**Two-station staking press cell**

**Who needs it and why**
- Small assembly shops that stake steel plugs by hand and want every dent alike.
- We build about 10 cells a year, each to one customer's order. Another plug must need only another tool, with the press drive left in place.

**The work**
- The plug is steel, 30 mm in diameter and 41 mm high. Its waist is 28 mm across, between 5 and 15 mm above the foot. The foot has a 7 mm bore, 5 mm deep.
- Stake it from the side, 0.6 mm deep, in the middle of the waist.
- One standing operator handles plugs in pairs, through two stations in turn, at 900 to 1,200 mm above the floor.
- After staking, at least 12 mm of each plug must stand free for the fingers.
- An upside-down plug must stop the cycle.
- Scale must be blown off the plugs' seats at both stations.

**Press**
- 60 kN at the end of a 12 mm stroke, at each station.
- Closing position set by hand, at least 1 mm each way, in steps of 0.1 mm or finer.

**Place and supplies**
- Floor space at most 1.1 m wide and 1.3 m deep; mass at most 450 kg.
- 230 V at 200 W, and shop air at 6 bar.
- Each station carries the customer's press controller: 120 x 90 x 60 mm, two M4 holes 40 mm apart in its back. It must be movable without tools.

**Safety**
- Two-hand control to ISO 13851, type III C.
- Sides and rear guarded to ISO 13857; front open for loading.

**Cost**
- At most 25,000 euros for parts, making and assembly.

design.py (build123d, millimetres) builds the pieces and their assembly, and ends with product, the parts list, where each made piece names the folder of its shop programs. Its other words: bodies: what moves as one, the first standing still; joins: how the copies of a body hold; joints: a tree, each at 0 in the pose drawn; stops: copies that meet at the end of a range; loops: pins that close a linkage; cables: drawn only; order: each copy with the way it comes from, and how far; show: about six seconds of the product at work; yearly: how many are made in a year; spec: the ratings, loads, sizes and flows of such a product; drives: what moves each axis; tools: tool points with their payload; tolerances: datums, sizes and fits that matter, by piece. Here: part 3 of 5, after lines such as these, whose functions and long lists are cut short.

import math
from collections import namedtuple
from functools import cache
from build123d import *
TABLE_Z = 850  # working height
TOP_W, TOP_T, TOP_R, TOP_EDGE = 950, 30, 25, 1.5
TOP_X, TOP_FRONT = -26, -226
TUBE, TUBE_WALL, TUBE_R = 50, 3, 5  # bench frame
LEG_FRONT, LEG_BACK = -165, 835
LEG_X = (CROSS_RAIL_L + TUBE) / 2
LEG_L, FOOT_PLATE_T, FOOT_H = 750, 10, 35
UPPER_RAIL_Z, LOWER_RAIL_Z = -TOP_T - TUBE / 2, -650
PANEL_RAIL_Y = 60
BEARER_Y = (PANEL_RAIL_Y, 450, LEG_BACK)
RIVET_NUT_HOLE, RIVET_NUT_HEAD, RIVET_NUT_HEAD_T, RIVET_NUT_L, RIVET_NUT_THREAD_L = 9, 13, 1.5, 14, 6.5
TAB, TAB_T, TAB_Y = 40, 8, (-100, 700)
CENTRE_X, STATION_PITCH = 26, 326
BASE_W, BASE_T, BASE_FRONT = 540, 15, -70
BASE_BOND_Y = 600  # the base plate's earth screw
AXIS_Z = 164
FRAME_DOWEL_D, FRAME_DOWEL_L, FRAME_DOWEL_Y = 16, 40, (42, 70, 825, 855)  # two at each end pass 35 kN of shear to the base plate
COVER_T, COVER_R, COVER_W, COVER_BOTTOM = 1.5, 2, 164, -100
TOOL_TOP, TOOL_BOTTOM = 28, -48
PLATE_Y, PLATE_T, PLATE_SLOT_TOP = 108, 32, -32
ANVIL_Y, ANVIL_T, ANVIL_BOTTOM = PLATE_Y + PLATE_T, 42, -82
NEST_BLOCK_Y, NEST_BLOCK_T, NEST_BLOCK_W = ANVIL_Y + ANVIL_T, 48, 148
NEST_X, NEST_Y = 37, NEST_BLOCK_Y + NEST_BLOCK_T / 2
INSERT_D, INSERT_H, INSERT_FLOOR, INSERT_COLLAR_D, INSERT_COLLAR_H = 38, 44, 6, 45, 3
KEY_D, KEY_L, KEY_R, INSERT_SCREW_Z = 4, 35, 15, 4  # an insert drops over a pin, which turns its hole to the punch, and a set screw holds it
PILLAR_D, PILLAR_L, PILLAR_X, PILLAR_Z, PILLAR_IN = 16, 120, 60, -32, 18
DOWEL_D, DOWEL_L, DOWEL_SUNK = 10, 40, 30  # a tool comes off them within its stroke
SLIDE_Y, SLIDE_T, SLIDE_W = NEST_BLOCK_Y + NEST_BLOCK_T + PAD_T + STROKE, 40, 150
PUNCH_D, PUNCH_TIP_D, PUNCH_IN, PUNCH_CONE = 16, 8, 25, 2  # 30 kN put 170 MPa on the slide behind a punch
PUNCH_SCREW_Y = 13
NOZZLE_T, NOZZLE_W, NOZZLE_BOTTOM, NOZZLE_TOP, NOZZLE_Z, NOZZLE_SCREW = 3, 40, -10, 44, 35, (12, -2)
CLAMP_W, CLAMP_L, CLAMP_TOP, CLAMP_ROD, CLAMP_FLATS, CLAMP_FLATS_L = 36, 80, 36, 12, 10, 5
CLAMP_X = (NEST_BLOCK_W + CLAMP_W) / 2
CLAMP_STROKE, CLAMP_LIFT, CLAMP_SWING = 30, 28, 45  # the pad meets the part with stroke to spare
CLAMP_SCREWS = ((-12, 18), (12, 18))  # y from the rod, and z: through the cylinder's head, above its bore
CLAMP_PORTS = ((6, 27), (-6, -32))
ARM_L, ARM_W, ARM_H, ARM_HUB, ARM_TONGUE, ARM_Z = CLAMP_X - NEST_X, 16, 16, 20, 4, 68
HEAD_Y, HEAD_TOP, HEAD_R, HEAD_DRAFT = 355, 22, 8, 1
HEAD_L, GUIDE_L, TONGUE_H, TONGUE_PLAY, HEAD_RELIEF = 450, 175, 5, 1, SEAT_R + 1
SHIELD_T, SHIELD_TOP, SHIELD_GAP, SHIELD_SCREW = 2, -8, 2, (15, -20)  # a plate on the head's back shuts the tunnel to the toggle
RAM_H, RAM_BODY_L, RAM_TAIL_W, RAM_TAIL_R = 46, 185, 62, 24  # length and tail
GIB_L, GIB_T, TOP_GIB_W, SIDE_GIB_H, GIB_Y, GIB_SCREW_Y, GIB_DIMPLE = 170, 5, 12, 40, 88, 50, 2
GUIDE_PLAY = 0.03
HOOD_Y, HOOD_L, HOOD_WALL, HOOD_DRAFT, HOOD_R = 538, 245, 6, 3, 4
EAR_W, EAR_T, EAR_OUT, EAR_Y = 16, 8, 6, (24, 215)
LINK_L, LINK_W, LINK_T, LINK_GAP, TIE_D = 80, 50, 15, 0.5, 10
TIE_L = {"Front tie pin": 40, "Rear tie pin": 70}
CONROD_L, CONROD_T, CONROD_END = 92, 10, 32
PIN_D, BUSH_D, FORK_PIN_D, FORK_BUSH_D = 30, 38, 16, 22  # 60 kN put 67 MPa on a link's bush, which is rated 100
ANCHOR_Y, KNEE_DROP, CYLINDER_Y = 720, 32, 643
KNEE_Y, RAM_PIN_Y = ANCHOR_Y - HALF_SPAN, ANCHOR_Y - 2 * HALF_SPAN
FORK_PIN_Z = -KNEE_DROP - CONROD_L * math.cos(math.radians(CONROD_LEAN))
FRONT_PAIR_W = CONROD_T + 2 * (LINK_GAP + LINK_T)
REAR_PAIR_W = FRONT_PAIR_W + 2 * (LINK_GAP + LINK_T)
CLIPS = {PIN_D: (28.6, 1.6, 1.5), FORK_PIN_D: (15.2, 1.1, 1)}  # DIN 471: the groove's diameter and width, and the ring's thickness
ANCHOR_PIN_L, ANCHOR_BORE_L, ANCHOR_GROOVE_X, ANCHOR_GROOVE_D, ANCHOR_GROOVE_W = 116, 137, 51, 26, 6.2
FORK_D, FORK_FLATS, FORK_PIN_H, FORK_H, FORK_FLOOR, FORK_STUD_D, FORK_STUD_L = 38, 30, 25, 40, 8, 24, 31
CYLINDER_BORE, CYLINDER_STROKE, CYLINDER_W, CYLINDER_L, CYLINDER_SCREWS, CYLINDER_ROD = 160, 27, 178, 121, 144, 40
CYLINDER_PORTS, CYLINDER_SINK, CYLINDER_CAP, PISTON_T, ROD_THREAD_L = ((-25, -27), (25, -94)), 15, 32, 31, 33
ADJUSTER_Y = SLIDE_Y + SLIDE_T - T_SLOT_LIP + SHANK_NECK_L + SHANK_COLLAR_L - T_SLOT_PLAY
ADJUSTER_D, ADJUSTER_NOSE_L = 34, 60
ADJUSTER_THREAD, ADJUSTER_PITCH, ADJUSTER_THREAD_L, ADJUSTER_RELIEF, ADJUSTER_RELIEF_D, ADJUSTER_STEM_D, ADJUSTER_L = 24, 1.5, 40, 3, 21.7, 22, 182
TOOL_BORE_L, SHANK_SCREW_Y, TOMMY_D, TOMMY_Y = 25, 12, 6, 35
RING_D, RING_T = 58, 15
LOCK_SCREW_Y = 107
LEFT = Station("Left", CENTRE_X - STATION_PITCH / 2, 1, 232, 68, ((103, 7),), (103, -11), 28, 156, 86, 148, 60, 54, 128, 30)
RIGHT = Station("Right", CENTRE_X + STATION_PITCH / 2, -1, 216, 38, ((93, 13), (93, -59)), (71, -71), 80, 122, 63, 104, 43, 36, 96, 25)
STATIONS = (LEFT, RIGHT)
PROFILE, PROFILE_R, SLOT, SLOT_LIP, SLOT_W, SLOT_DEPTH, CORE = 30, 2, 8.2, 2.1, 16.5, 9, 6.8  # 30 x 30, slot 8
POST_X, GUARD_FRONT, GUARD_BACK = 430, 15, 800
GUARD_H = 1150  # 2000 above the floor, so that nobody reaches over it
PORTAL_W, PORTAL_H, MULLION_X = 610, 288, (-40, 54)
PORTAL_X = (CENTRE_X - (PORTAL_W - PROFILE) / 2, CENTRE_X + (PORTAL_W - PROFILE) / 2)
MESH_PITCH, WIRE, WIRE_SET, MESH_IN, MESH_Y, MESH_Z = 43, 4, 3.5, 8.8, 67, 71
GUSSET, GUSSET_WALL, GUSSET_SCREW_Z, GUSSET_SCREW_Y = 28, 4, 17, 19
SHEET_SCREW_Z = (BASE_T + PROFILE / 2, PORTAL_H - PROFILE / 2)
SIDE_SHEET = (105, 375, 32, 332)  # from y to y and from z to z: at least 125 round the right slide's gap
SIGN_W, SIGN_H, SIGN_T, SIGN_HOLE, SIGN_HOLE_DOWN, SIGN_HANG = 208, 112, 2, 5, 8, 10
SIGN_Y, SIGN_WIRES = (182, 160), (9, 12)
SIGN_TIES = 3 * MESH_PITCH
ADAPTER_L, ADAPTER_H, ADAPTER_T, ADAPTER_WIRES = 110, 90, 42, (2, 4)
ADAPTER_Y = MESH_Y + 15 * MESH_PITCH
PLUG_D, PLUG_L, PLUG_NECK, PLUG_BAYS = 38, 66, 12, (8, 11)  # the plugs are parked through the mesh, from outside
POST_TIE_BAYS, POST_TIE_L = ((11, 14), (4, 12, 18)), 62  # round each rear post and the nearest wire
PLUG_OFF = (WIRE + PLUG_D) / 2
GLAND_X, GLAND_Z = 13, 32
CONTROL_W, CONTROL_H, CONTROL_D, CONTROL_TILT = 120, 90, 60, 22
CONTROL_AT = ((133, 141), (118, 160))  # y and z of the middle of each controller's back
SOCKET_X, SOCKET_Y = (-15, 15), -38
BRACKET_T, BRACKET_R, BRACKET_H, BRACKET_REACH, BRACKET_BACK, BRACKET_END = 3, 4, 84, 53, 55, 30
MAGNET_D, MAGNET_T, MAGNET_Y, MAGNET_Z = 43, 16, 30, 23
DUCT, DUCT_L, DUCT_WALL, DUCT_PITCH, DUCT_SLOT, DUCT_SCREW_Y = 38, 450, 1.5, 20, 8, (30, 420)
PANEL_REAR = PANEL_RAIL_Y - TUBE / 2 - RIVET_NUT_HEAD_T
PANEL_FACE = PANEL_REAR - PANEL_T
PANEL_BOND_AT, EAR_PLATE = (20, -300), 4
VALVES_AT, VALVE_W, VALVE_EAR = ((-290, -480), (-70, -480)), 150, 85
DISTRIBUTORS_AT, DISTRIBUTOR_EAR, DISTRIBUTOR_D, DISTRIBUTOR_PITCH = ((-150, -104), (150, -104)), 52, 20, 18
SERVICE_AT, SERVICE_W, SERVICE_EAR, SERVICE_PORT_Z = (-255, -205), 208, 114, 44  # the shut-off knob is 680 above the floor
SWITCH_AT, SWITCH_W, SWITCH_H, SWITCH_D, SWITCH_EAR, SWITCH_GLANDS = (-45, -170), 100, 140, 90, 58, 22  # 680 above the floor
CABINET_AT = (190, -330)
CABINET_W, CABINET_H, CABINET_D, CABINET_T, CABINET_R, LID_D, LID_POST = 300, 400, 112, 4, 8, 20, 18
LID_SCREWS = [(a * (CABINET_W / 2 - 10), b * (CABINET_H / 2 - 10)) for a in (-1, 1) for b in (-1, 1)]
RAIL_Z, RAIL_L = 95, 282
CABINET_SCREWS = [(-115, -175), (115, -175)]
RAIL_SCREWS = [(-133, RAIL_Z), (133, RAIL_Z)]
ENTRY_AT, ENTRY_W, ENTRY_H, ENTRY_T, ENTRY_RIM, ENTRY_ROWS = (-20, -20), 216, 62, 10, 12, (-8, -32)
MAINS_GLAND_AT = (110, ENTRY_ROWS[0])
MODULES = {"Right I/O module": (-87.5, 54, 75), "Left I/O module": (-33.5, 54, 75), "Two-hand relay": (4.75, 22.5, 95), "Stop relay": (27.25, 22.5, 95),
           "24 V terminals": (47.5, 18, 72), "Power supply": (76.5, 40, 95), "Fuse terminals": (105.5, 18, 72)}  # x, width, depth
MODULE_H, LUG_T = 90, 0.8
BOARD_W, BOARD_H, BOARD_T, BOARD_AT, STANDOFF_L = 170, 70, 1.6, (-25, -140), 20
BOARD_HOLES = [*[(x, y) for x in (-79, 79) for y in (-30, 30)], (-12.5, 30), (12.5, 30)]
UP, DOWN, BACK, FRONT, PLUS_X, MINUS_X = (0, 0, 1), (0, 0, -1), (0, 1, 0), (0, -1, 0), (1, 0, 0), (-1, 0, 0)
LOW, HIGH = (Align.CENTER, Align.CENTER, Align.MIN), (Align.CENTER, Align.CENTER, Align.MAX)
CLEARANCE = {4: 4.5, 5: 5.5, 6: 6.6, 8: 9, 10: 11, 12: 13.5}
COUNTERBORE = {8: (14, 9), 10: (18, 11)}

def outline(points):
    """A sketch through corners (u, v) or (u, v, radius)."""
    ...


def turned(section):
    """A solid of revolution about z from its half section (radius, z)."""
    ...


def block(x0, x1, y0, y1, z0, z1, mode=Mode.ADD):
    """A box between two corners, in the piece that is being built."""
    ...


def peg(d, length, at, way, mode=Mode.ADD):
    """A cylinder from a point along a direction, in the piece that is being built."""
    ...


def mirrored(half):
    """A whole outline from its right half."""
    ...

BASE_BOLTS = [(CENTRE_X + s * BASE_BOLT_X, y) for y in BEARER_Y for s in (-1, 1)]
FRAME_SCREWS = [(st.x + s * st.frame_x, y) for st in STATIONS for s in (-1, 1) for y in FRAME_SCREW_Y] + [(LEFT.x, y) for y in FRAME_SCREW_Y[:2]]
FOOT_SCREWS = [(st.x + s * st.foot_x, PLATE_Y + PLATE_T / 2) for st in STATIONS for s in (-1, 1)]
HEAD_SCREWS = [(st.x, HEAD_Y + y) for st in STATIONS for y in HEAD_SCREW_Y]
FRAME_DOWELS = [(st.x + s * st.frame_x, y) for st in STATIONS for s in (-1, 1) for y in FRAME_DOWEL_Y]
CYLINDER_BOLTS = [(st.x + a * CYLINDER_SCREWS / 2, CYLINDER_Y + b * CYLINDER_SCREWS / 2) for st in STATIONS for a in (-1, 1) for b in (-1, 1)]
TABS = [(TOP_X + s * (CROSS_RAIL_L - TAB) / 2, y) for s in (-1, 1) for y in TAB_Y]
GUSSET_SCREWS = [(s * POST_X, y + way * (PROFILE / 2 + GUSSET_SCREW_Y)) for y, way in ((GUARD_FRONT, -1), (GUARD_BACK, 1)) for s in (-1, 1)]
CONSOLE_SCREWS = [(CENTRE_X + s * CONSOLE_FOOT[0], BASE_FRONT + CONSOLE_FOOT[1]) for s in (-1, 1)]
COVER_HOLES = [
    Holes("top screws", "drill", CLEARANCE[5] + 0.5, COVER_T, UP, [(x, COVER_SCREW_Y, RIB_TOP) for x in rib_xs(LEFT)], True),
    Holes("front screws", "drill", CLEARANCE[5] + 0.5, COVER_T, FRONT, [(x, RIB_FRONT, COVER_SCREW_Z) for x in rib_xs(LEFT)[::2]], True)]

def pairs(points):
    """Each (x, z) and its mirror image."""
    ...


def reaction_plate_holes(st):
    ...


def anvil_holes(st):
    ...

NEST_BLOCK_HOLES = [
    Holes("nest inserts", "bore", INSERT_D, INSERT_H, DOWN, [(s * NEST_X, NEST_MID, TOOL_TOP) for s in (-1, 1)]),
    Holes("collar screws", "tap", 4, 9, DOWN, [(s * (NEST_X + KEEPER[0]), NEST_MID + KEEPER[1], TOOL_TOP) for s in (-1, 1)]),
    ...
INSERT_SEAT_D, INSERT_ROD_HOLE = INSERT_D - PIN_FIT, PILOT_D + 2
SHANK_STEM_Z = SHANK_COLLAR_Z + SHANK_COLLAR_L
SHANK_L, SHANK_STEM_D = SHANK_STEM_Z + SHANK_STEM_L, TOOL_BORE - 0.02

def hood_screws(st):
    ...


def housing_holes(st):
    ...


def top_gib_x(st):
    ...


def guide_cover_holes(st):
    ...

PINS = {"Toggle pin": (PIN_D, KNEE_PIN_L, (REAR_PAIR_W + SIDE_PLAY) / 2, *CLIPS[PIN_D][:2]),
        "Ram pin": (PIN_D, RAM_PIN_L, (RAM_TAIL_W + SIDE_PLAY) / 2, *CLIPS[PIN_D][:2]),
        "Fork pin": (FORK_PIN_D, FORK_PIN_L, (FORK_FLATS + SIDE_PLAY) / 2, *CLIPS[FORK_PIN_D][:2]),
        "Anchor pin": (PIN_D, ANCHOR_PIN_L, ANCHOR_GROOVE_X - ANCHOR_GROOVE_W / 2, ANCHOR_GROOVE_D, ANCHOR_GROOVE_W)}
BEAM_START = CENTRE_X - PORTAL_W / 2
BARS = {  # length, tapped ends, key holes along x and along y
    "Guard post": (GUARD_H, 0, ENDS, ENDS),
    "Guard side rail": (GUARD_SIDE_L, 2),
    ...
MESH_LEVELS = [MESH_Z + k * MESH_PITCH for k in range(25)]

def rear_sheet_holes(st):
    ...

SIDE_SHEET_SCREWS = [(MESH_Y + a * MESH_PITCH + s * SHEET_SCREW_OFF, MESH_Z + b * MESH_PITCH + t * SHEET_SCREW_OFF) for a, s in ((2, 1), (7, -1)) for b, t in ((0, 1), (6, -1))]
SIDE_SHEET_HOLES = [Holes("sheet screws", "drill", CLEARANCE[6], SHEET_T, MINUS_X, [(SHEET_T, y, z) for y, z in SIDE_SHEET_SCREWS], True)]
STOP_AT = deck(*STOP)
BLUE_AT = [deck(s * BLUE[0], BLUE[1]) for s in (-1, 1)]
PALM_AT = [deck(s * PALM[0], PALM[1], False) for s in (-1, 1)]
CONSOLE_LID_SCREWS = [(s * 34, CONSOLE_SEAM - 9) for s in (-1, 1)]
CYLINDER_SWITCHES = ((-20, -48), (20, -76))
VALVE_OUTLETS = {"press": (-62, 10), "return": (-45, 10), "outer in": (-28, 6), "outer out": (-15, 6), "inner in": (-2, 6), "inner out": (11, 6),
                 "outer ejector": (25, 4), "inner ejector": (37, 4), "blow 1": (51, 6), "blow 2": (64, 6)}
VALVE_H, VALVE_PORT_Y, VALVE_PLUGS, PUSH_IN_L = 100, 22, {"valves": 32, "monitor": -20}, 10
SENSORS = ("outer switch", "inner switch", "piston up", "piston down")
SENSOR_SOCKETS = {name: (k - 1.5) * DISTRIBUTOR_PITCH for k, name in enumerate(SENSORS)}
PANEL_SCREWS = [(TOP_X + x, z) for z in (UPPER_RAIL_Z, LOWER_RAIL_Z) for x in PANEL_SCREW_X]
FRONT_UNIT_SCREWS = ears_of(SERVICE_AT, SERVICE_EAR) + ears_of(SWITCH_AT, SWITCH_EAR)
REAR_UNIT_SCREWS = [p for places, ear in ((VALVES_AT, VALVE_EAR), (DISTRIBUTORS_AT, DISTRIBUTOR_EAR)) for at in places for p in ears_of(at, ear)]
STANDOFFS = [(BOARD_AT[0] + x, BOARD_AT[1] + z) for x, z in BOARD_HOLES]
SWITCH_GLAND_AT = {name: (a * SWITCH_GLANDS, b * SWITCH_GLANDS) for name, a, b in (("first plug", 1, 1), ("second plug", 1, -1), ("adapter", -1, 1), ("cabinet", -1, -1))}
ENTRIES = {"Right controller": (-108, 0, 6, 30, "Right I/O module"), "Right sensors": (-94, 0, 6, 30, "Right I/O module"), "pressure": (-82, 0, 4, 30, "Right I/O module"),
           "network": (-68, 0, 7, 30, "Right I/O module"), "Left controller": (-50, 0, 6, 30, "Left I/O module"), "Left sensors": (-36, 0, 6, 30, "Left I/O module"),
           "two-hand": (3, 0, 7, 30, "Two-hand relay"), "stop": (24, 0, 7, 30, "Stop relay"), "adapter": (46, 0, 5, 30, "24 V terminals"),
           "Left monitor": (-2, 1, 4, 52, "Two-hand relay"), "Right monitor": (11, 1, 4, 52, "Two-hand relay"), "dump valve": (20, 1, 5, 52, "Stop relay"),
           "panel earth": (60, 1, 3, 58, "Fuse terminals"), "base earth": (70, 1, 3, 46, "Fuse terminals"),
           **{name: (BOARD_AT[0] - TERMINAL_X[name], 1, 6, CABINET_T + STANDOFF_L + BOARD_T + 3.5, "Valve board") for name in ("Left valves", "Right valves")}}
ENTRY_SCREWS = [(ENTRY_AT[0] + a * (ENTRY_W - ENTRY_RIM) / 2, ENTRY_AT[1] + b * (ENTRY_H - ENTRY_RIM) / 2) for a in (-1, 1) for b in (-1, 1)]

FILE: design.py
def cabinet_tub(y0, y1, floor):
    """The box or its lid, with a post in each corner; floor: which end is closed."""
    with BuildPart() as tub:
        with BuildSketch(Plane.XZ.offset(-y0)):
            RectangleRounded(CABINET_W, CABINET_H, CABINET_R)
        extrude(amount=y0 - y1)
        with BuildSketch(Plane.XZ.offset(-y0 - floor * CABINET_T)):
            Rectangle(CABINET_W - 2 * CABINET_T, CABINET_H - 2 * CABINET_T)
            with Locations(*LID_SCREWS):
                Rectangle(LID_POST, LID_POST, mode=Mode.SUBTRACT)
        extrude(amount=y0 - y1, mode=Mode.SUBTRACT)
    return tub.part


def make_cabinet():
    """Bought with its holes; y = 0 is its back."""
    with BuildPart() as cabinet:
        add(cabinet_tub(0, CABINET_D, 1))
        (x, z), half_w, half_h = ENTRY_AT, ENTRY_W / 2 - ENTRY_RIM, ENTRY_H / 2 - ENTRY_RIM
        block(x - half_w, x + half_w, 0, CABINET_T, z - half_h, z + half_h, Mode.SUBTRACT)
        for d, points in ((6, CABINET_SCREWS + RAIL_SCREWS), (3.4, STANDOFFS), (CLEARANCE[4], ENTRY_SCREWS), (16, [MAINS_GLAND_AT])):
            for x, z in points:
                peg(d, CABINET_T, (x, 0, z), BACK, Mode.SUBTRACT)
        for x, z in LID_SCREWS:
            peg(5, 14, (x, CABINET_D, z), FRONT, Mode.SUBTRACT)
    return cabinet.part


def make_cabinet_lid():
    with BuildPart() as lid:
        add(cabinet_tub(CABINET_D, CABINET_D + LID_D, -1))
        for x, z in LID_SCREWS:
            peg(CLEARANCE[5], LID_D, (x, CABINET_D, z), BACK, Mode.SUBTRACT)
    return lid.part


def make_entry_plate():
    """Rubber membranes in a frame; each is pierced by its cable, and grips it."""
    with BuildPart() as plate:
        with BuildSketch(Plane.XZ):
            with Locations(ENTRY_AT):
                RectangleRounded(ENTRY_W, ENTRY_H, 6)
            for x, row, d, *_ in ENTRIES.values():
                with Locations((x, ENTRY_ROWS[row])):
                    Circle(d / 2 + 0.05, mode=Mode.SUBTRACT)
        extrude(amount=ENTRY_T)
        for x, z in ENTRY_SCREWS:
            peg(4, ENTRY_T - 2, (x, 0, z), FRONT, Mode.SUBTRACT)
    return plate.part


def make_standoff():
    with BuildPart() as standoff:
        with BuildSketch():
            RegularPolygon(2.75, 6, major_radius=False)
        extrude(amount=STANDOFF_L)
        peg(3, 10, (0, 0, 0), DOWN)
        peg(3, 8, (0, 0, STANDOFF_L), DOWN, Mode.SUBTRACT)
    return standoff.part


def make_earth_lug():
    """A ring terminal on z = 0; its wire leaves along +y."""
    with BuildPart() as lug:
        with BuildSketch():
            Circle(5)
            Rectangle(4, 10, align=(Align.CENTER, Align.MIN))
            Circle(2.65, mode=Mode.SUBTRACT)
        extrude(amount=LUG_T)
        peg(4.6, 10, (0, 8, 2.4), BACK)
    return lug.part


TOOTHED_T = 0.6


def make_toothed_washer():
    """DIN 6797 A for M5; its teeth bite through the coat."""
    with BuildPart() as washer:
        with BuildSketch():
            Circle(5)
            Circle(2.65, mode=Mode.SUBTRACT)
            with PolarLocations(5, 8):
                Rectangle(2.4, 1.4, mode=Mode.SUBTRACT)
        extrude(amount=TOOTHED_T)
    return washer.part


def make_din_rail():
    """Top-hat rail 35 x 7.5, EN 60715."""
    with BuildPart() as rail:
        hat = mirrored([(13.5, 0), (13.5, 6.5), (17.5, 6.5), (17.5, 7.5), (12.5, 7.5), (12.5, 1)])
        extrude(Plane.YZ * outline([(y, z) for z, y in hat]), RAIL_L / 2, both=True)
        for x, _ in RAIL_SCREWS:
            peg(6, 1, (x, 0, 0), BACK, Mode.SUBTRACT)
    return rail.part


def make_module(width, depth, height=MODULE_H):
    """A case that hooks behind the rail's flanges."""
    with BuildPart() as module:
        side = mirrored([(15.5, 3), (height / 2, 3), (height / 2, depth), (height / 4, depth), (height / 4, depth + 6)])
        extrude(Plane.YZ * outline([(y, z) for z, y in side]), width / 2, both=True)
        block(-width, width, 6.45, 7.55, -17.55, 17.55, Mode.SUBTRACT)
        block(-width, width, 0, 7, -15.5, 15.5, Mode.SUBTRACT)
    return module.part


def make_valve_board():
    with BuildPart() as board:
        with BuildSketch():
            Rectangle(BOARD_W, BOARD_H)
            with Locations(*BOARD_HOLES):
                Circle(1.6, mode=Mode.SUBTRACT)
        extrude(amount=BOARD_T)
    return board.part


# ================================================================ standard parts
CAP_HEADS = {4: (7, 3), 5: (8.5, 4), 6: (10, 5), 8: (13, 6), 10: (16, 8), 12: (18, 10)}  # head, key
BUTTON_HEADS = {3: (5.6, 2), 4: (7.6, 2.5), 5: (9.5, 3), 6: (10.5, 4), 8: (14, 5)}


def shank(d, length):
    tip = min(0.12 * d, 0.6)
    return [(0, -length), (d / 2 - tip, -length), (d / 2, tip - length), (d / 2, 0)]


def cut_key(across, top, depth):
    with BuildSketch(Plane.XY.offset(top)) as key:
        RegularPolygon(across / 2, 6, major_radius=False)
    extrude(key.sketch, depth, DOWN, mode=Mode.SUBTRACT)


@cache
def make_cap_screw(d, length):
    head, key = CAP_HEADS[d]
    with BuildPart() as screw:
        add(turned([*shank(d, length), (head / 2, 0), (head / 2, 0.9 * d), (head / 2 - 0.1 * d, d), (0, d)]))
        cut_key(key, d, 0.55 * d)
    return screw.part


@cache
def make_button_screw(d, length):
    (head, key), high = BUTTON_HEADS[d], 0.55 * d
    with BuildPart() as screw:
        add(turned([*shank(d, length), (head / 2, 0), (head / 2, 0.15 * high), (0.42 * head, 0.55 * high, 0.3 * d), (0.62 * key, high), (0, high)]))
        cut_key(key, high, 0.6 * high)
    return screw.part


@cache
def make_set_screw(d, length):
    with BuildPart() as screw:
        add(turned([*shank(d, length), (0, 0)]))
        cut_key(d / 2, 0, d / 2)
    return screw.part


def make_wood_screw(d, length):
    with BuildPart() as screw:
        add(turned([(0, -length), (0.2, -length), (d / 2, 1.2 * d - length), (d / 2, -d / 2), (d, 0), (0, 0)]))
        cut_key(0.7 * d, 0, 0.4 * d)
    return screw.part


def make_nut(d, across, height):
    with BuildPart() as nut:
        with BuildSketch():
            RegularPolygon(across / 2, 6, major_radius=False)
            Circle(d / 2, mode=Mode.SUBTRACT)
        extrude(amount=height)
    return nut.part


def make_nylon_nut():
    with BuildPart() as nut:
        add(make_nut(10, 16, 8.4))
        add(turned([(5, 8.4), (7.5, 8.4), (7.5, 10.3), (6.4, 11.4), (5, 11.4)]))
    return nut.part


def make_rivet_nut():
    r, neck = RIVET_NUT_HOLE / 2, RIVET_NUT_THREAD_L - RIVET_NUT_L
    return turned([(3, -RIVET_NUT_L), (r - 0.4, -RIVET_NUT_L), (r, 0.4 - RIVET_NUT_L), (r, 0), (RIVET_NUT_HEAD / 2, 0), (RIVET_NUT_HEAD / 2, RIVET_NUT_HEAD_T),
                   (3.6, RIVET_NUT_HEAD_T), (3.6, neck), (3, neck)])


def make_sleeve(bore, outside, length, edge=0):
    ends = [(outside / 2 - edge, 0), (outside / 2, edge), (outside / 2, length - edge), (outside / 2 - edge, length)] if edge else [(outside / 2, 0), (outside / 2, length)]
    return turned([(bore / 2, 0), *ends, (bore / 2, length)])


def make_dowel(d, length):
    edge = round(d) / 10
    return turned([(0, 0), (d / 2 - edge, 0), (d / 2, edge), (d / 2, length - edge), (d / 2 - edge, length), (0, length)])


def make_circlip(d):
    (groove, _, t), (back, lug, eye) = CLIPS[d], {PIN_D: (2.8, 4, 1), FORK_PIN_D: (1.7, 3, 0.8)}[d]
    inner = groove / 2
    with BuildPart() as ring:
        with BuildSketch():
            with Locations((0, back / 4)):
                Circle(inner + back)
            with Locations(*pairs([(lug + 0.1, -inner - lug / 2)])):
                Rectangle(lug, lug + 1)
                Circle(eye, mode=Mode.SUBTRACT)
            Circle(inner, mode=Mode.SUBTRACT)
            Rectangle(lug + 0.2, 2 * inner, align=(Align.CENTER, Align.MAX), mode=Mode.SUBTRACT)
        extrude(amount=t / 2, both=True)
    return ring.part


def make_hammer_nut():
    with BuildPart() as nut:
        extrude(Plane.YZ * outline(mirrored([(8, 0), (8, -2.4), (6.2, -4.2)])), 3.9, both=True)
        Box(7.8, 7.8, 1.6, align=LOW)
        Cylinder(3, 20, mode=Mode.SUBTRACT)
    return nut.part


def make_levelling_foot():
    with BuildPart() as foot:
        add(turned([(0, -FOOT_H), (40, -FOOT_H), (40, 5 - FOOT_H, 2), (16, -17), (7, -16), (7, -9), (8, -9), (8, 79), (7, 80), (0, 80)]))
        with BuildSketch():
            RegularPolygon(12, 6, major_radius=False)
        extrude(amount=-9)
    return foot.part


def make_gland():
    with BuildPart() as gland:
        add(turned([(3.6, -8), (8, -8), (8, 0), (7.6, 0), (7.6, 5.5), (10.6, 5.5), (10.6, 19), (7.6, 25), (3.6, 25)]))
        with BuildSketch():
            RegularPolygon(9.5, 6, major_radius=False)
            Circle(5, mode=Mode.SUBTRACT)
        extrude(amount=3.5)
    return gland.part


# ================================================================ where each copy goes, in the order of assembly
TABLE = Pos(0, 0, TABLE_Z)
PLACES, BODIES, ORDER, JOINS = {}, {"frame": []}, [], []


def facing(point, way, across=None):
    """A place whose z points along a direction."""
    return Location(Plane(origin=point, x_dir=across, z_dir=way))


def opposite(way):
    return tuple(-v for v in way)


def turn_of(place, way):
    """A direction of a placed piece, in the cell."""
    return tuple(round(v, 6) + 0.0 for v in (Location(place.position * 0, place.orientation) * Pos(*way)).position)


def spot(place, point=(0, 0, 0)):
    """A point of a placed piece, in the cell."""
    return tuple((place * Pos(*point)).position)


def world(point):
    return [round(v, 3) for v in spot(TABLE, point)]


def fit(name, places, body="frame", onto=None, how=None):
    """Notes where copies of a piece go and what they are joined to; gives their names."""
    known = PLACES.setdefault(name, [])
    known += places
    names = [f"{name}-{k + 1}" for k in range(len(known) - len(places), len(known))]
    BODIES.setdefault(body, []).extend(names if body != "frame" else [])
    JOINS.extend([copy, other, how] for copy in names for other in onto or [])
    return names


def step(names, way=UP, travel=60):
    return {"put": names, "from": list(way), "travel": travel}


def first(names):
    return {"put": names}


def group(name, *steps):
    """Builds something aside; gives the name by which it is put."""
    ORDER.append({"group": name, "steps": list(steps)})
    return [f"@{name}"]


def along(names, *path):
    return {"put": names, "path": [list(move) for move in path]}


def screws(name, places, body="frame", then=()):
    """The step in which screws are driven, each along its own axis; then: the rest of their way, from there outward."""
    way, travel = turn_of(places[0], UP), SCREWS[name][2] + 25
    return along(fit(name, places, body), [v * travel for v in way], *then) if then else step(fit(name, places, body), way, travel)


def heads(place, holes, name, proud=0):
    """The places of screws in a piece's holes of that name, their heads so far off the holes' mouths."""
    return [place * facing(p, opposite(h.way)) * Pos(0, 0, proud) for h in holes if h.name == name for p in h.points]


ARM_SCREW, PUNCH_SCREW, SET_SCREW = "Arm screw, thread lock", "Punch screw, thread lock", "Set screw, thread lock"
SCREWS = {  # standard, thread, length
    "Base bolt": ("ISO4762", 10, 110), "Frame screw": ("ISO4762", 12, 35), "Head screw": ("ISO4762", 12, 120), "Rib screw": ("ISO4762", 10, 40),
    "Anvil screw": ("ISO4762", 10, 45), "Nest block screw": ("ISO4762", 10, 50), "Cylinder screw": ("ISO4762", 12, 120), "Guide cover screw": ("ISO4762", 8, 35),
    "Hood screw": ("ISO4762", 6, 20), "Lock screw": ("ISO4762", 6, 25), ARM_SCREW: ("ISO4762", 6, 25), "Console screw": ("ISO4762", 6, 45),
    "Clamp screw": ("ISO4762", 5, 40), "Rib cover screw": ("ISO4762", 5, 10), "Console lid screw": ("ISO4762", 4, 20),
    "Profile screw": ("ISO7380", 8, 20), "Gusset screw": ("ISO7380", 6, 12), "Button screw M6": ("ISO7380", 6, 10), "Button screw M5": ("ISO7380", 5, 10),
    "Button screw M4": ("ISO7380", 4, 10), "Earth screw": ("ISO7380", 5, 8), "Cabinet lid screw": ("ISO4762", 5, 30),
    "Panel screw": ("ISO7380", 6, 25), "Board screw": ("ISO7380", 3, 6), "Sheet screw": ("ISO7380", 6, 16),
    "Insert screw": ("ISO4026", 6, 16), "Gib screw": ("ISO4026", 6, 12), "Gib lock screw": ("ISO4026", 6, 8), PUNCH_SCREW: ("ISO4026", 6, 20), SET_SCREW: ("ISO4026", 6, 8), "Wood screw": ("WOOD", 5, 25)}


def make_screw(name):
    standard, d, length = SCREWS[name]
    return {"ISO4762": make_cap_screw, "ISO7380": make_button_screw, "ISO4026": make_set_screw, "WOOD": make_wood_screw}[standard](d, length)


def build_bench():
    xs, foot = [TOP_X + s * LEG_X for s in (-1, 1)], -TOP_T - LEG_L
    corners = [(x, y) for x in xs for y in (LEG_FRONT, LEG_BACK)]
    legs = fit("Leg", [Pos(x, y, foot + LEG_L / 2) * Rot(0, 90, 0) for x, y in corners])
    sides = [[fit("Side rail", [Pos(x, (LEG_FRONT + LEG_BACK) / 2, z) * Rot(0, 0, 90)], onto=legs[2 * k:2 * k + 2], how="weld") for z in (UPPER_RAIL_Z, LOWER_RAIL_Z)] for k, x in enumerate(xs)]
    upper, lower = [a + b for a, b in zip(*sides)]
    ends = ((LEG_FRONT, UPPER_RAIL_Z, legs[::2]), (LEG_BACK, UPPER_RAIL_Z, legs[1::2]), *[(y, UPPER_RAIL_Z, upper) for y in BEARER_Y[:2]], (PANEL_RAIL_Y, LOWER_RAIL_Z, lower))
    rails = [fit("Cross rail", [Pos(TOP_X, y, z) * Rot(180 * (y == PANEL_RAIL_Y), 0, 0)], onto=onto, how="weld")[0] for y, z, onto in ends]
    plates = [fit("Foot plate", [Pos(x, y, foot - FOOT_PLATE_T)], onto=[leg], how="weld")[0] for (x, y), leg in zip(corners, legs)]
    tabs = [fit("Tab", [Pos(x, y, -TOP_T - TAB_T)], onto=[upper[x > TOP_X]], how="weld")[0] for x, y in TABS]
    bearers = dict(zip(BEARER_Y, (rails[2], rails[3], rails[1])))
    sleeves = [fit("Rail sleeve", [Pos(x, y, UPPER_RAIL_Z)], onto=[bearers[y]], how="weld")[0] for x, y in BASE_BOLTS]
    nuts = fit("Foot nut", [Pos(x, y, foot - FOOT_PLATE_T - 14.8) for x, y in corners])
    feet = fit("Levelling foot", [Pos(x, y, FOOT_H - TABLE_Z) for x, y in corners])
    bench = group("bench", first(legs), step(upper + lower, UP, 700), step(rails, UP, 700), step(sleeves), step(tabs), step(plates, DOWN), step(nuts, DOWN), step(feet, DOWN, 90))
    rivets = [fit("Rivet nut", [facing((x, PANEL_RAIL_Y - TUBE / 2, z), FRONT)], onto=[rails[4 if z == LOWER_RAIL_Z else 2]], how="crimp")[0] for x, z in PANEL_SCREWS]
    ORDER.extend([first(bench), step(rivets, FRONT, 20), step(fit("Table top", [Pos()])), screws("Wood screw", [facing((*p, -TOP_T - TAB_T), DOWN) for p in TABS])])


def origin(st):
    return Pos(st.x, 0, AXIS_Z)


def across(x, y, z, toward=BACK):
    """A place on one of the toggle's pins, z along the pin."""
    return facing((x, y, z), PLUS_X, toward)


ANCHOR, KNEE, RAM_PIN, FORK_PIN = (ANCHOR_Y, 0), (KNEE_Y, -KNEE_DROP), (RAM_PIN_Y, 0), (CYLINDER_Y, FORK_PIN_Z)


def bushed(link, name, places, body):
    return step(fit(name, places, body, link, "press"), PLUS_X, 20)


def link_pair(st, body, ends, width, tie):
    """Two bushed links on their tie pin."""
    o, (a, b), links = origin(st), ends, []
    middle, along = [(u + v) / 2 for u, v in zip(a, b)], (0, b[0] - a[0], b[1] - a[1])
    for s in (-1, 1):
        x = s * (width - LINK_T) / 2
        link = fit("Toggle link", [o * across(x, *middle, along)], body)
        links.append((link, group(link[0], first(link), bushed(link, "Link bush", [o * across(x - LINK_T / 2, *end) for end in ends], body))))
    pin = fit(tie, [o * across(-TIE_L[tie] / 2, *middle)], body, links[0][0] + links[1][0], "press")
    return group(body, first(links[0][1]), step(pin, PLUS_X, 20), step(links[1][1], PLUS_X, 20))


def pinned(st, name, at, body, clip="Circlip"):
    """The steps that push in a pin and clip it."""
    (_, length, groove_at, _, groove_w), pin = PINS[name], fit(name, [origin(st) * across(0, *at)], body)
    clips = [step(fit(clip, [origin(st) * across(s * (groove_at + groove_w / 2), *at)], body, pin, "snap"), (s, 0, 0), 10) for s in (-1, 1)]
    return [step(pin, (-st.inward, 0, 0), length + 70), *clips]


def build_toggle(st):
    o, side = origin(st), st.side.lower()
    front = link_pair(st, f"{side} front links", (RAM_PIN, KNEE), FRONT_PAIR_W, "Front tie pin")
    rear = link_pair(st, f"{side} rear links", (KNEE, ANCHOR), REAR_PAIR_W, "Rear tie pin")
    body = f"{side} connecting link"
    link = fit("Connecting link", [o * across(0, *FORK_PIN, (0, KNEE[0] - FORK_PIN[0], KNEE[1] - FORK_PIN[1]))], body)
    bushes = [bushed(link, name, [o * across(-CONROD_T / 2, *at)], body) for name, at in (("Knee bush", KNEE), ("Fork bush", FORK_PIN))]
    rod = group(body, first(link), *bushes)
    ram = fit(f"{st.side} ram", [o * Pos(0, HEAD_Y, 0)], f"{side} ram")
    return group(f"{side} toggle", first(ram), step(front), *pinned(st, "Ram pin", RAM_PIN, f"{side} ram"),
                 step(rod, DOWN), step(rear), *pinned(st, "Toggle pin", KNEE, f"{side} rear links"))


def gib_screws(seats):
    """One screw sets a side gib or pegs a top gib, and a second is jammed behind it."""
    setting, jam = SCREWS["Gib screw"][2], SCREWS["Gib lock screw"][2]
    return [screws(name, [at * Pos(0, 0, top) for at in seats]) for name, top in (("Gib screw", setting), ("Gib lock screw", setting + jam))]

def build_head(st):
    o, side, toggle = origin(st), st.side.lower(), build_toggle(st)
    head, nose, body = o * Pos(0, HEAD_Y, 0), o * facing((0, ADJUSTER_Y, 0), BACK, PLUS_X), f"{side} adjuster"
    adjuster = fit("Fine adjuster", [nose], body)
    ring = [step(fit("Scale ring", [nose * Pos(0, 0, ADJUSTER_NOSE_L - RING_T)], body, adjuster, "press"), BACK, 150)] if st is RIGHT else []
    spindle = group(body, first(adjuster), *ring, step(fit("Tool shank", [nose * Pos(0, 0, -SHANK_STEM_Z)], body), FRONT, 30),
                    screws(SET_SCREW, [o * Pos(0, ADJUSTER_Y + SHANK_SCREW_Y, SHANK_STEM_D / 2 + 8)], body))
    inward, flank, back = (st.inward, 0, 0), st.ram_w / 2 + GUIDE_PLAY, RAM_H / 2 + GUIDE_PLAY
    seat, cover, hood = GIB_T - GIB_DIMPLE, head * Pos(0, 0, HEAD_TOP), o * Pos(0, HOOD_Y, HEAD_TOP)
    gib_y = [GIB_Y + s * GIB_SCREW_Y for s in (-1, 1)]
    return group(
        f"{side} head", first(fit(f"{st.side} head housing", [head])), step(toggle, UP, 220),
        step(fit("Anchor pin", [o * across(0, *ANCHOR)]), PLUS_X, 150),
        screws(SET_SCREW, [o * Pos(ANCHOR_GROOVE_X, ANCHOR_Y, ANCHOR_GROOVE_D / 2 + 8)]),
        step(fit("Side gib", [head * facing((st.inward * flank, GIB_Y, 0), inward, BACK)])),
        *gib_screws([head * facing((st.inward * (flank + seat), y, 0), inward) for y in gib_y]),
        step(fit("Top gib", [head * Pos(s * top_gib_x(st), GIB_Y, back) * Rot(0, 0, 90) for s in (-1, 1)])),
        step(fit(f"{st.side} guide cover", [cover])),
        screws("Guide cover screw", heads(cover, guide_cover_holes(st), "cover screws", -COUNTERBORE[8][1])),
        *gib_screws([head * Pos(s * top_gib_x(st), y, back + seat) for s in (-1, 1) for y in gib_y]),
        step(spindle, FRONT, 130),
        screws("Lock screw", [head * Pos(0, LOCK_SCREW_Y, ADJUSTER_STEM_D / 2 + 25)], f"{side} ram"),
        step(fit(f"{st.side} toggle hood", [hood])),
        screws("Hood screw", [hood * Pos(x, y, EAR_T) for x, y in hood_screws(st)]),
        step(fit(f"{st.side} toggle shield", [head * facing((0, HEAD_L, 0), BACK, MINUS_X)]), BACK, 10),
        screws("Button screw M5", heads(head, housing_holes(st), "shield screws", SHIELD_T)))


def clamp_name(st, s):
    return f"{st.side.lower()} {'inner' if s == st.inward else 'outer'} clamp"


def clamp_place(st, s):
    return origin(st) * Pos(s * CLAMP_X, NEST_Y, 0) * Rot(0, 0, 90 - 90 * s)


def arm_place(st, s):
    return clamp_place(st, s) * Rot(0, 0, 180 - s * CLAMP_SWING)


def clamp_ports(st, s):
    return [clamp_place(st, s) * facing((CLAMP_W / 2, y, z), PLUS_X, DOWN) for y, z in CLAMP_PORTS]


CLAMP_HANDS = {-1: "Right-swing", 1: "Left-swing"}  # seen from above, the clamp at -x turns clockwise as it draws down


def pad_place(st, s):
    """The pad is turned so that its jet points at the nest."""
    return arm_place(st, s) * Pos(ARM_L, 0, ARM_Z + ARM_H - ARM_TONGUE) * Rot(0, 0, s * (90 + CLAMP_SWING / 2))


def ejector_place(st, s):
    return origin(st) * Pos(s * NEST_X, NEST_Y, TOOL_BOTTOM) * Rot(0, 0, 90 - 90 * s)


def ejector_name(st, s):
    return clamp_name(st, s).replace("clamp", "ejector")


def clamp_steps(st, s):
    at, arm, body, out = clamp_place(st, s), arm_place(st, s), clamp_name(st, s), (s, 0, 0)
    lever = group(f"{body} arm", first(fit("Clamp arm", [arm * Pos(0, 0, ARM_Z)], body)), step(fit("Clamp pad", [pad_place(st, s)], body), DOWN, 25),
                  step(fit("Blow fitting", [arm * Pos(ARM_L, 0, ARM_Z + ARM_H)], body), UP, 20))
    return [step(fit(f"{CLAMP_HANDS[s]} clamp body", [at]) + fit(f"{CLAMP_HANDS[s]} clamp rod", [arm], body), out, 30),
            screws("Clamp screw", [at * facing((CLAMP_W / 2 - 5.5, y, z), PLUS_X) for y, z in CLAMP_SCREWS]),
            step(fit("Clamp throttle", clamp_ports(st, s)), out, 10), step(lever, UP, 15), screws(ARM_SCREW, [arm * Pos(0, 0, ARM_Z + ARM_H)], body)]


NOZZLE = origin(RIGHT) * facing((-RIGHT.plate_w / 2, ANVIL_Y + ANVIL_T / 2, 0), MINUS_X, FRONT)


def build_tool(st):
    o, side, sides = origin(st), st.side.lower(), (-1, 1)
    body, anvil_at, nest_at = f"{side} punch slide", o * Pos(0, ANVIL_Y, 0), o * Pos(0, NEST_BLOCK_Y, 0)
    slide = fit("Punch slide", [o * Pos(0, SLIDE_Y, 0)], body)
    slide = group(body, first(slide), step(fit("Guide bush", [o * facing((s * PILLAR_X, SLIDE_Y, PILLAR_Z), BACK) for s in sides], body, slide, "press"), FRONT, 30),
                  step(fit("Punch", [o * facing((s * NEST_X, SLIDE_Y, 0), FRONT) for s in sides], body), FRONT, 30),
                  screws(PUNCH_SCREW, [o * Pos(s * NEST_X, SLIDE_Y + PUNCH_SCREW_Y, PUNCH_D / 2 + 19.99) for s in sides], body))
    nest = fit("Nest block", [nest_at])
    inserts = fit("Collared nest insert" if st is LEFT else "Nest insert", [o * Pos(s * NEST_X, NEST_Y, TOOL_TOP - INSERT_H) for s in sides])
    against_insert = NEST_X + INSERT_SEAT_D / 2 + SCREWS["Insert screw"][2]
    steps = [first(nest), step(fit("Insert key", [o * Pos(s * NEST_X, NEST_Y - KEY_R, TOOL_BOTTOM) for s in sides], onto=nest, how="press"), DOWN, 45), step(inserts),
             *[screws("Insert screw", [o * facing((s * against_insert, NEST_Y, INSERT_SCREW_Z), (s, 0, 0))]) for s in sides],
             step(fit("Stop pad", [o * facing((0, NEST_BLOCK_Y + NEST_BLOCK_T, 0), FRONT)], onto=nest, how="press"), BACK, 15),
             step(fit("Guide pillar", [o * facing((s * PILLAR_X, NEST_BLOCK_Y - PILLAR_IN, PILLAR_Z), BACK) for s in sides], onto=nest, how="press"), BACK, 80),
             screws(SET_SCREW, heads(nest_at, NEST_BLOCK_HOLES, "pillar screws")),
             *[step(fit("Ejector body", [ejector_place(st, s)]) + fit("Ejector rod", [ejector_place(st, s)], ejector_name(st, s)), DOWN, 50) for s in sides],
             step(fit(f"{st.side} anvil plate", [anvil_at]), FRONT, 25),
             screws("Nest block screw", heads(anvil_at, anvil_holes(st), "nest block screws", -COUNTERBORE[10][1])),
             step(slide, BACK), *clamp_steps(st, -1), *clamp_steps(st, 1)]
    if st is LEFT:
        steps.insert(3, screws("Button screw M4", heads(nest_at, NEST_BLOCK_HOLES, "collar screws", INSERT_COLLAR_H)))
    else:
        steps += [step(fit("Nozzle plate", [NOZZLE]), MINUS_X, 10), screws("Button screw M4", heads(anvil_at, anvil_holes(st), "nozzle plate", NOZZLE_T)),
                  step(fit("Nozzle fitting", [NOZZLE * Pos(0, NOZZLE_Z, NOZZLE_T)]), MINUS_X, 15)]
    return group(f"{side} tool", *steps)


def cylinder_place(st):
    return Pos(st.x, CYLINDER_Y, 0)


def cylinder_ports(st):
    return [cylinder_place(st) * facing((x, CYLINDER_W / 2, z), BACK, DOWN) for x, z in CYLINDER_PORTS]


def cylinder_switches(st):
    return [cylinder_place(st) * Pos(x, (1 - CYLINDER_W) / 2, z) for x, z in CYLINDER_SWITCHES]


def build_presses():
    under = lambda points: [facing((*p, 0), DOWN) for p in points]
    steps = [first(fit("Base plate", [Pos()])), step(fit("Side frame", [origin(st) * Pos(s * st.frame_x, 0, 0) for st in STATIONS for s in (-1, 1)])),
             step(fit("Middle rib", [origin(LEFT)])), screws("Frame screw", under(FRAME_SCREWS))]
    for st in STATIONS:
        plate = origin(st) * Pos(0, PLATE_Y, 0)
        steps += [step(fit(f"{st.side} reaction plate", [plate]), UP, 200), screws("Rib screw", heads(plate, reaction_plate_holes(st), "rib screws", -COUNTERBORE[10][1]), then=[(0, 0, 80)])]
    steps += [screws("Frame screw", under(FOOT_SCREWS)), *[step(build_head(st), UP, 220) for st in STATIONS], screws("Head screw", under(HEAD_SCREWS))]
    # The frames are drawn up with their horns against the reaction plate and the head, and then reamed together with the base plate
    pins = [fit("Frame dowel", [Pos(*p, 0)], onto=["Base plate-1", f"Side frame-{k // len(FRAME_DOWEL_Y) + 1}"], how="press")[0] for k, p in enumerate(FRAME_DOWELS)]
    steps.append(step(pins, DOWN, 50))
    for st in STATIONS:
        plate = origin(st) * Pos(0, PLATE_Y, 0)
        dowels = [plate * facing((x, PLATE_T - DOWEL_SUNK, z), BACK) for x, z in pairs([st.dowel])]
        steps += [step(build_tool(st), UP, 130), step(fit("Dowel", dowels, onto=[f"{st.side} reaction plate-1"], how="press"), FRONT, 55),
                  screws("Anvil screw", heads(plate, reaction_plate_holes(st), "anvil screws", -COUNTERBORE[10][1]))]
    steps += [step(fit("Rib cover", [origin(LEFT)]), (0, -1, 1), 20),
              *[screws("Rib cover screw", [origin(LEFT) * facing(p, h.way) * Pos(0, 0, COVER_T) for p in h.points]) for h in COVER_HOLES]]
    washers = [Pos(*p, UPPER_RAIL_Z - TUBE / 2 - 2) for p in BASE_BOLTS]
    ORDER.extend([step(group("bed", *steps), UP, 40), screws("Base bolt", [Pos(*p, BASE_T) for p in BASE_BOLTS]),
                  step(fit("Washer M10", washers), DOWN, 20), step(fit("Lock nut M10", [at * Rot(180, 0, 0) for at in washers]), DOWN, 20)])
    for st in STATIONS:
        at, body = cylinder_place(st), f"{st.side.lower()} piston"
        unit = fit("Air cylinder body", [at]) + fit("Air cylinder piston", [at], body) + fit("Air cylinder switch", cylinder_switches(st))
        # The fork is tightened into the rod on the bench, with a spanner on each, and rises with the cylinder
        fork = fit("Rod fork", [origin(st) * Pos(0, CYLINDER_Y, FORK_PIN_Z - FORK_PIN_H)], body)
        ORDER.append(step(group(f"{st.side.lower()} cylinder", first(unit), step(fork, UP, 40), step(fit("Cylinder throttle", cylinder_ports(st)), BACK, 15)), DOWN, 130))
    ORDER.append(screws("Cylinder screw", [facing((*p, CYLINDER_SINK - CYLINDER_L), DOWN) for p in CYLINDER_BOLTS]))
    for st in STATIONS:  # pin and clips go through the holes in the side frames
        ORDER.extend(pinned(st, "Fork pin", FORK_PIN, f"{st.side.lower()} piston", "Fork circlip"))


def on_panel(at):
    return Pos(at[0], PANEL_FACE, at[1]) * Rot(0, 0, 180)


def behind_panel(at):
    return Pos(at[0], PANEL_REAR, at[1])


CABINET, MAIN_SWITCH, SERVICE_UNIT = on_panel(CABINET_AT), on_panel(SWITCH_AT), on_panel(SERVICE_AT)
RAIL = CABINET * Pos(0, CABINET_T, RAIL_Z)
BOARD = CABINET * facing((BOARD_AT[0], CABINET_T + STANDOFF_L, BOARD_AT[1]), BACK, MINUS_X)
PANEL_BOND, BASE_BOND = behind_panel(PANEL_BOND_AT) * facing((0, 0, 0), BACK, PLUS_X), Pos(CENTRE_X, BASE_BOND_Y, BASE_T) * Rot(0, 0, 180)
END_STOP_W = 9.5
END_STOP_X = (min(x - w / 2 for x, w, _ in MODULES.values()) - END_STOP_W / 2, max(x + w / 2 for x, w, _ in MODULES.values()) + END_STOP_W / 2)


def operator_steps(name, place, body, label=None):
    """A 22 mm operator goes through its panel from the front; nut and contacts follow from behind."""
    out, steps = turn_of(place, UP), []
    if label:
        steps.append(step(fit(label, [place]), out, 10))
    return steps + [step(fit(f"{name} barrel", [place]) + fit(f"{name} cap", [place], body), out, 20),
                    step(fit(f"{name} nut", [place]), opposite(out), 15), step(fit(f"{name} contacts", [place]), opposite(out), 6)]


def earth_steps(place):
    steps = [step(fit(name, [place * Pos(0, 0, z)]), turn_of(place, UP), 20) for name, z in (("Toothed lock washer", 0), ("Earth lug", TOOTHED_T))]
    return [*steps, screws("Earth screw", [place * Pos(0, 0, TOOTHED_T + LUG_T)])]


def outlet_place(st, name):
    return behind_panel(VALVES_AT[st is RIGHT]) * Pos(VALVE_OUTLETS[name][0], VALVE_PORT_Y, VALVE_H / 2)


def sensor_socket(st, name):
    return behind_panel(DISTRIBUTORS_AT[st is RIGHT]) * facing((st.inward * SENSOR_SOCKETS[name], DISTRIBUTOR_D, 0), BACK)


def build_panel():
    inside = lambda points, proud: [CABINET * facing((x, proud, z), BACK) for x, z in points]
    front = lambda points, proud: [facing((x, PANEL_FACE - proud, z), FRONT) for x, z in points]
    rail = fit("Top-hat rail", [RAIL])
    row = [fit("End stop", [RAIL * Pos(END_STOP_X[0], 0, 0)], onto=rail, how="clamp"),
           *[fit(name, [RAIL * Pos(x, 0, 0)]) for name, (x, _, _) in MODULES.items()], fit("End stop", [RAIL * Pos(END_STOP_X[1], 0, 0)], onto=rail, how="clamp")]
    rail = group("rail", first(rail), *[step(module, MINUS_X, 320) for module in row])
    case = group("cabinet", first(fit("Cabinet", [CABINET])), step(fit("Entry plate", [CABINET]), BACK, 10), screws("Button screw M4", inside(ENTRY_SCREWS, CABINET_T)),
                 step(fit("Cable gland", [CABINET * facing((MAINS_GLAND_AT[0], 0, MAINS_GLAND_AT[1]), FRONT)]), BACK, 15))
    switch = group("main switch", first(fit("Main switch case", [MAIN_SWITCH]) + fit("Main switch handle", [MAIN_SWITCH], "main switch")),
                   step(fit("Cable gland", [MAIN_SWITCH * facing((x, 0, z), FRONT) for x, z in SWITCH_GLAND_AT.values()]), BACK, 15))
    panel = group("panel", first(fit("Panel", [Pos(0, PANEL_FACE, 0)])),
                  step(fit("Valve block", [behind_panel(at) for at in VALVES_AT]) + fit("Sensor distributor", [behind_panel(at) for at in DISTRIBUTORS_AT]), BACK),
                  screws("Button screw M5", [facing((x, PANEL_REAR + EAR_PLATE, z), BACK) for x, z in REAR_UNIT_SCREWS]), *earth_steps(PANEL_BOND),
                  step(fit("Blanking plug", [outlet_place(RIGHT, "blow 2")], onto=["Valve block-2"], how="press"), UP, 15),
                  step(fit("Service unit", [SERVICE_UNIT]), FRONT), step(switch, FRONT), screws("Button screw M5", front(FRONT_UNIT_SCREWS, EAR_PLATE)),
                  step(case, FRONT), screws("Button screw M5", inside(CABINET_SCREWS, CABINET_T)),
                  step(rail, FRONT, 130), screws("Button screw M5", inside(RAIL_SCREWS, CABINET_T + 1)),
                  step(fit("Standoff", inside(STANDOFFS, CABINET_T)), FRONT, 130), step(fit("Valve board", [BOARD]), FRONT, 110),
                  screws("Board screw", inside(STANDOFFS, CABINET_T + STANDOFF_L + BOARD_T)),
                  step(fit("Cabinet lid", [CABINET]), FRONT, 20), screws("Cabinet lid screw", inside(LID_SCREWS, CABINET_D + LID_D)))
    out = (0, -500, 0)
    ORDER.extend([along(panel, (0, -85, 0), (0, 0, -110), out), screws("Panel screw", front(PANEL_SCREWS, 0), then=[(0, 0, -36), out]), *earth_steps(BASE_BOND),
                  step(fit("M8 plug", [sensor_socket(st, name) for st in STATIONS for name in SENSORS]), BACK, 15)])


CONSOLE = Pos(CENTRE_X, BASE_FRONT, 0)
BUTTONS = {"stop button": ("Stop button", STOP_AT, "Stop label"), "left palm button": ("Palm button", PALM_AT[0]), "right palm button": ("Palm button", PALM_AT[1]),
           "left reset button": ("Reset button", BLUE_AT[0], "Button label"), "right reset button": ("Reset button", BLUE_AT[1], "Button label")}
BUTTON_TRAVEL = 4


def build_console():
    duct_at = Pos(CENTRE_X, 0, BASE_T)
    duct = fit("Cable duct", [duct_at])
    ORDER.extend([step(duct, UP, 250), screws("Button screw M5", [duct_at * Pos(0, y, 2) for y in DUCT_SCREW_Y]), step(fit("Cable duct lid", [duct_at]), UP, 20)])
    cover = group("console cover", first(fit("Console cover", [CONSOLE])), *[s for body, (name, at, *label) in BUTTONS.items() for s in operator_steps(name, CONSOLE * at, body, *label)])
    console = group("console", first(fit("Console base", [CONSOLE])), step(fit("Cable gland", [CONSOLE * facing((s * GLAND_X, 0, GLAND_Z), BACK, UP) for s in (-1, 1)]), BACK, 15),
                    step(cover), screws("Console lid screw", [CONSOLE * facing((x, 0, z), BACK) for x, z in CONSOLE_LID_SCREWS]))
    washers = [facing((*p, -TOP_T), DOWN) for p in CONSOLE_SCREWS]
    ORDER.extend([step(console), step(fit("Washer M6", washers), DOWN, 10), screws("Console screw", [at * Pos(0, 0, 1.6) for at in washers])])


def bar(name, start, way, tapped=None):
    """A guard bar with the screws in its ends, whose heads will lie under the lips of the next bar's slot."""
    place, (length, ends, *_) = facing(start, way, UP if way[2] == 0 else PLUS_X), BARS[name]
    copy = fit(name, [place])
    seats = [place * facing((0, 0, -SLOT_LIP), DOWN), place * Pos(0, 0, length + SLOT_LIP)][:ends]
    return group(copy[0], first(copy), *[screws("Profile screw", [seat]) for seat in seats]) if ends else copy


def mesh_x(s, depth):
    """So far inside the middle of a side mesh."""
    return s * (POST_X - depth)


def build_guard():
    half, top, sides = PROFILE / 2, GUARD_H - PROFILE / 2, (-1, 1)
    rear = Pos(0, GUARD_BACK, 0)
    # A gusset under the beam, on the outer side of each mullion
    corners = [facing((x + s * half, GUARD_BACK, PORTAL_H - PROFILE), DOWN, (0, -s, 0)) for s, x in zip(sides, MULLION_X)]
    in_mullion, in_beam = facing((0, SLOT_LIP, GUSSET_SCREW_Z), FRONT, UP), facing((0, -GUSSET_SCREW_Y, -SLOT_LIP), UP, BACK)
    mullions = [group(f"mullion {k + 1}", first(bar("Mullion", (x, GUARD_BACK, BASE_T + PROFILE), UP)), step(fit("Hammer nut", [at * in_mullion]), UP, 40))
                for k, (x, at) in enumerate(zip(MULLION_X, corners))]
    braces = [move for s, at in zip(sides, corners) for move in (
        step(fit("Hammer nut", [at * in_beam]), (s, 0, 0), 400), step(fit("Portal gusset", [at]), DOWN, 30),
        screws("Gusset screw", [at * facing((0, -GUSSET_WALL, GUSSET_SCREW_Z), FRONT)]), screws("Gusset screw", [at * Pos(0, -GUSSET_SCREW_Y, GUSSET_WALL)]))]
    # A sheet behind each rear bay, screwed to the beam, the upright and the middle sill
    closing, sheet_nut = [], lambda x, z, way: facing((x, GUARD_BACK + half - SLOT_LIP, z), BACK, way)
    for s, st, *posts in zip(sides, STATIONS, PORTAL_X, MULLION_X):
        at, (low, high) = Pos(0, GUARD_BACK + half, 0), SHEET_SCREW_Z
        closing += [step(fit("Hammer nut", [sheet_nut(x, high, PLUS_X) for x in posts]), (s, 0, 0), 400),
                    step(fit("Hammer nut", [sheet_nut(posts[1], low, PLUS_X)]), (s, 0, 0), 60), step(fit("Hammer nut", [sheet_nut(posts[0], low, UP)]), DOWN, 60),
                    step(fit(f"{st.side} rear sheet", [at]), BACK, 20), screws("Button screw M6", heads(at, rear_sheet_holes(st), "sheet screws"))]
    portal = group(
        "portal", first(bar("Portal beam", (BEAM_START, GUARD_BACK, PORTAL_H - half), PLUS_X)),
        step(fit("Middle mesh", [rear]), DOWN, 20), *[step(mullion, (s, 0, 0), 400) for s, mullion in zip(sides, mullions)], *braces,
        step(bar("Middle sill", (MULLION_X[0] - half, GUARD_BACK, BASE_T + half), PLUS_X), PLUS_X, 150),
        *[step(bar("Portal upright", (x, GUARD_BACK, PORTAL_H - PROFILE), DOWN), (s, 0, 0), 60) for s, x in zip(sides, PORTAL_X)],
        step(bar("Left sill", (half - POST_X, GUARD_BACK, half), PLUS_X), DOWN, 40), step(bar("Right sill", (PORTAL_X[1] + half, GUARD_BACK, half), PLUS_X), DOWN, 40), *closing)
    feet = [Pos(s * POST_X, y - way * half, 0) * Rot(0, 0, 90 - 90 * way) for y, way in ((GUARD_FRONT, 1), (GUARD_BACK, -1)) for s in sides]
    steps = [first([bar("Guard post", (s * POST_X, y, 0), UP)[0] for y in (GUARD_FRONT, GUARD_BACK) for s in sides]),
             step(portal, UP, GUARD_H), step(fit("Rear mesh", [rear]), UP, GUARD_H)]
    for s, side in zip(sides, ("Left", "Right")):
        rails = [step(bar("Guard side rail", (s * POST_X, GUARD_FRONT + half, z), BACK), UP, GUARD_H) for z in (half, top)]
        steps += [rails[0], step(fit(f"{side} mesh", [Pos(s * POST_X, 0, 0) * Rot(0, 0, -90 * s)]), UP, GUARD_H), rails[1]]
    steps += [step(bar("Guard cross rail", (half - POST_X, y, top), PLUS_X)) for y in (GUARD_FRONT, GUARD_BACK)]
    steps.append(step(fit("Hammer nut", [at * facing((0, SLOT_LIP, GUSSET_SCREW_Z), FRONT, UP) for at in feet]), DOWN, 30))
    for at in feet:
        steps += [step(fit("Gusset", [at]), turn_of(at, FRONT), 20), screws("Gusset screw", [at * facing((0, -GUSSET_WALL, GUSSET_SCREW_Z), FRONT)])]
    ORDER.extend([step(group("guard", *steps), UP, 300), screws("Wood screw", [Pos(*p, GUSSET_WALL) for p in GUSSET_SCREWS])])
    for k, (s, bays) in enumerate(zip(sides, POST_TIE_BAYS)):
        loops = [Pos(s * POST_X, GUARD_BACK + half - POST_TIE_L / 2, MESH_LEVELS[bay] + MESH_PITCH / 2) * Rot(90, 0, 0) for bay in bays]
        ORDER.append({"put": fit("Post tie", loops, onto=[f"Guard post-{k + 3}"], how="tie"), "in_place": "tied"})
    face = (WIRE + WIRE_SET) / 2
    for s, y, wire, mesh in zip(sides, SIGN_Y, SIGN_WIRES, ("Left mesh-1", "Right mesh-1")):
        sign = fit("Sign", [facing((mesh_x(s, face), y, MESH_LEVELS[wire] - SIGN_HANG), (-s, 0, 0), (0, -s, 0))])
        ties = [Pos(mesh_x(s, face - (WIRE - SIGN_T) / 2), y + k * SIGN_TIES / 2, MESH_LEVELS[wire] + (WIRE - SIGN_LOOP) / 2) for k in sides]
        ORDER.extend([step(sign, (-s, 0, 0), 20), {"put": fit("Sign tie", ties, onto=sign + [mesh], how="tie"), "in_place": "tied"}])
    sheet = Pos(mesh_x(1, -face), 0, 0)  # outside the right mesh, where it clears the controller
    strips = fit("Sheet strip", [Pos(mesh_x(1, face), y, z) * Rot(180 * (z > sum(SIDE_SHEET[2:]) / 2), 0, 0) for y, z in SIDE_SHEET_SCREWS])
    ORDER.extend([step(strips, MINUS_X, 20), step(fit("Side sheet", [sheet]), PLUS_X, 20), screws("Sheet screw", heads(sheet, SIDE_SHEET_HOLES, "sheet screws"))])
    plugs = fit("Mains plug", MAINS_PLUGS)
    ties = [fit("Plug tie", [Pos(*spot(at, (-PLUG_OFF, 0, PLUG_L - 10)))], onto=[plug, "Left mesh-1"], how="tie")[0] for plug, at in zip(plugs, MAINS_PLUGS)]
    ORDER.extend([along(plugs, (40, 0, 0), (0, 0, 1050)), {"put": ties, "in_place": "tied"}])
    adapter = fit("Mains adapter", [ADAPTER])
    ties = [ADAPTER * Pos(face, k * MESH_PITCH / 2, 0) for k in sides]
    ORDER.extend([step(adapter, MINUS_X, 20), {"put": fit("Adapter tie", ties, onto=adapter + ["Left mesh-1"], how="tie"), "in_place": "tied"}])


MAINS_PLUGS = [facing((mesh_x(-1, (WIRE + WIRE_SET + PLUG_D) / 2), MESH_Y + k * MESH_PITCH + 9, MESH_LEVELS[2]), BACK, PLUS_X) for k in PLUG_BAYS]
SIGN_LOOP = WIRE / 2 + SIGN_HANG + SIGN_HOLE_DOWN - 2.1
ADAPTER = Pos(mesh_x(-1, -(WIRE + WIRE_SET + ADAPTER_T) / 2), ADAPTER_Y, sum(MESH_LEVELS[k] for k in ADAPTER_WIRES) / 2)


def controller_place(st):
    return Pos(st.x - st.inward * (st.plate_w / 2 + MAGNET_T + BRACKET_REACH), *CONTROL_AT[st is RIGHT]) * Rot(-CONTROL_TILT, 0, 0)


def socket_place(st, k):
    return controller_place(st) * facing((SOCKET_X[k], SOCKET_Y, -CONTROL_H / 2 - 5), DOWN)
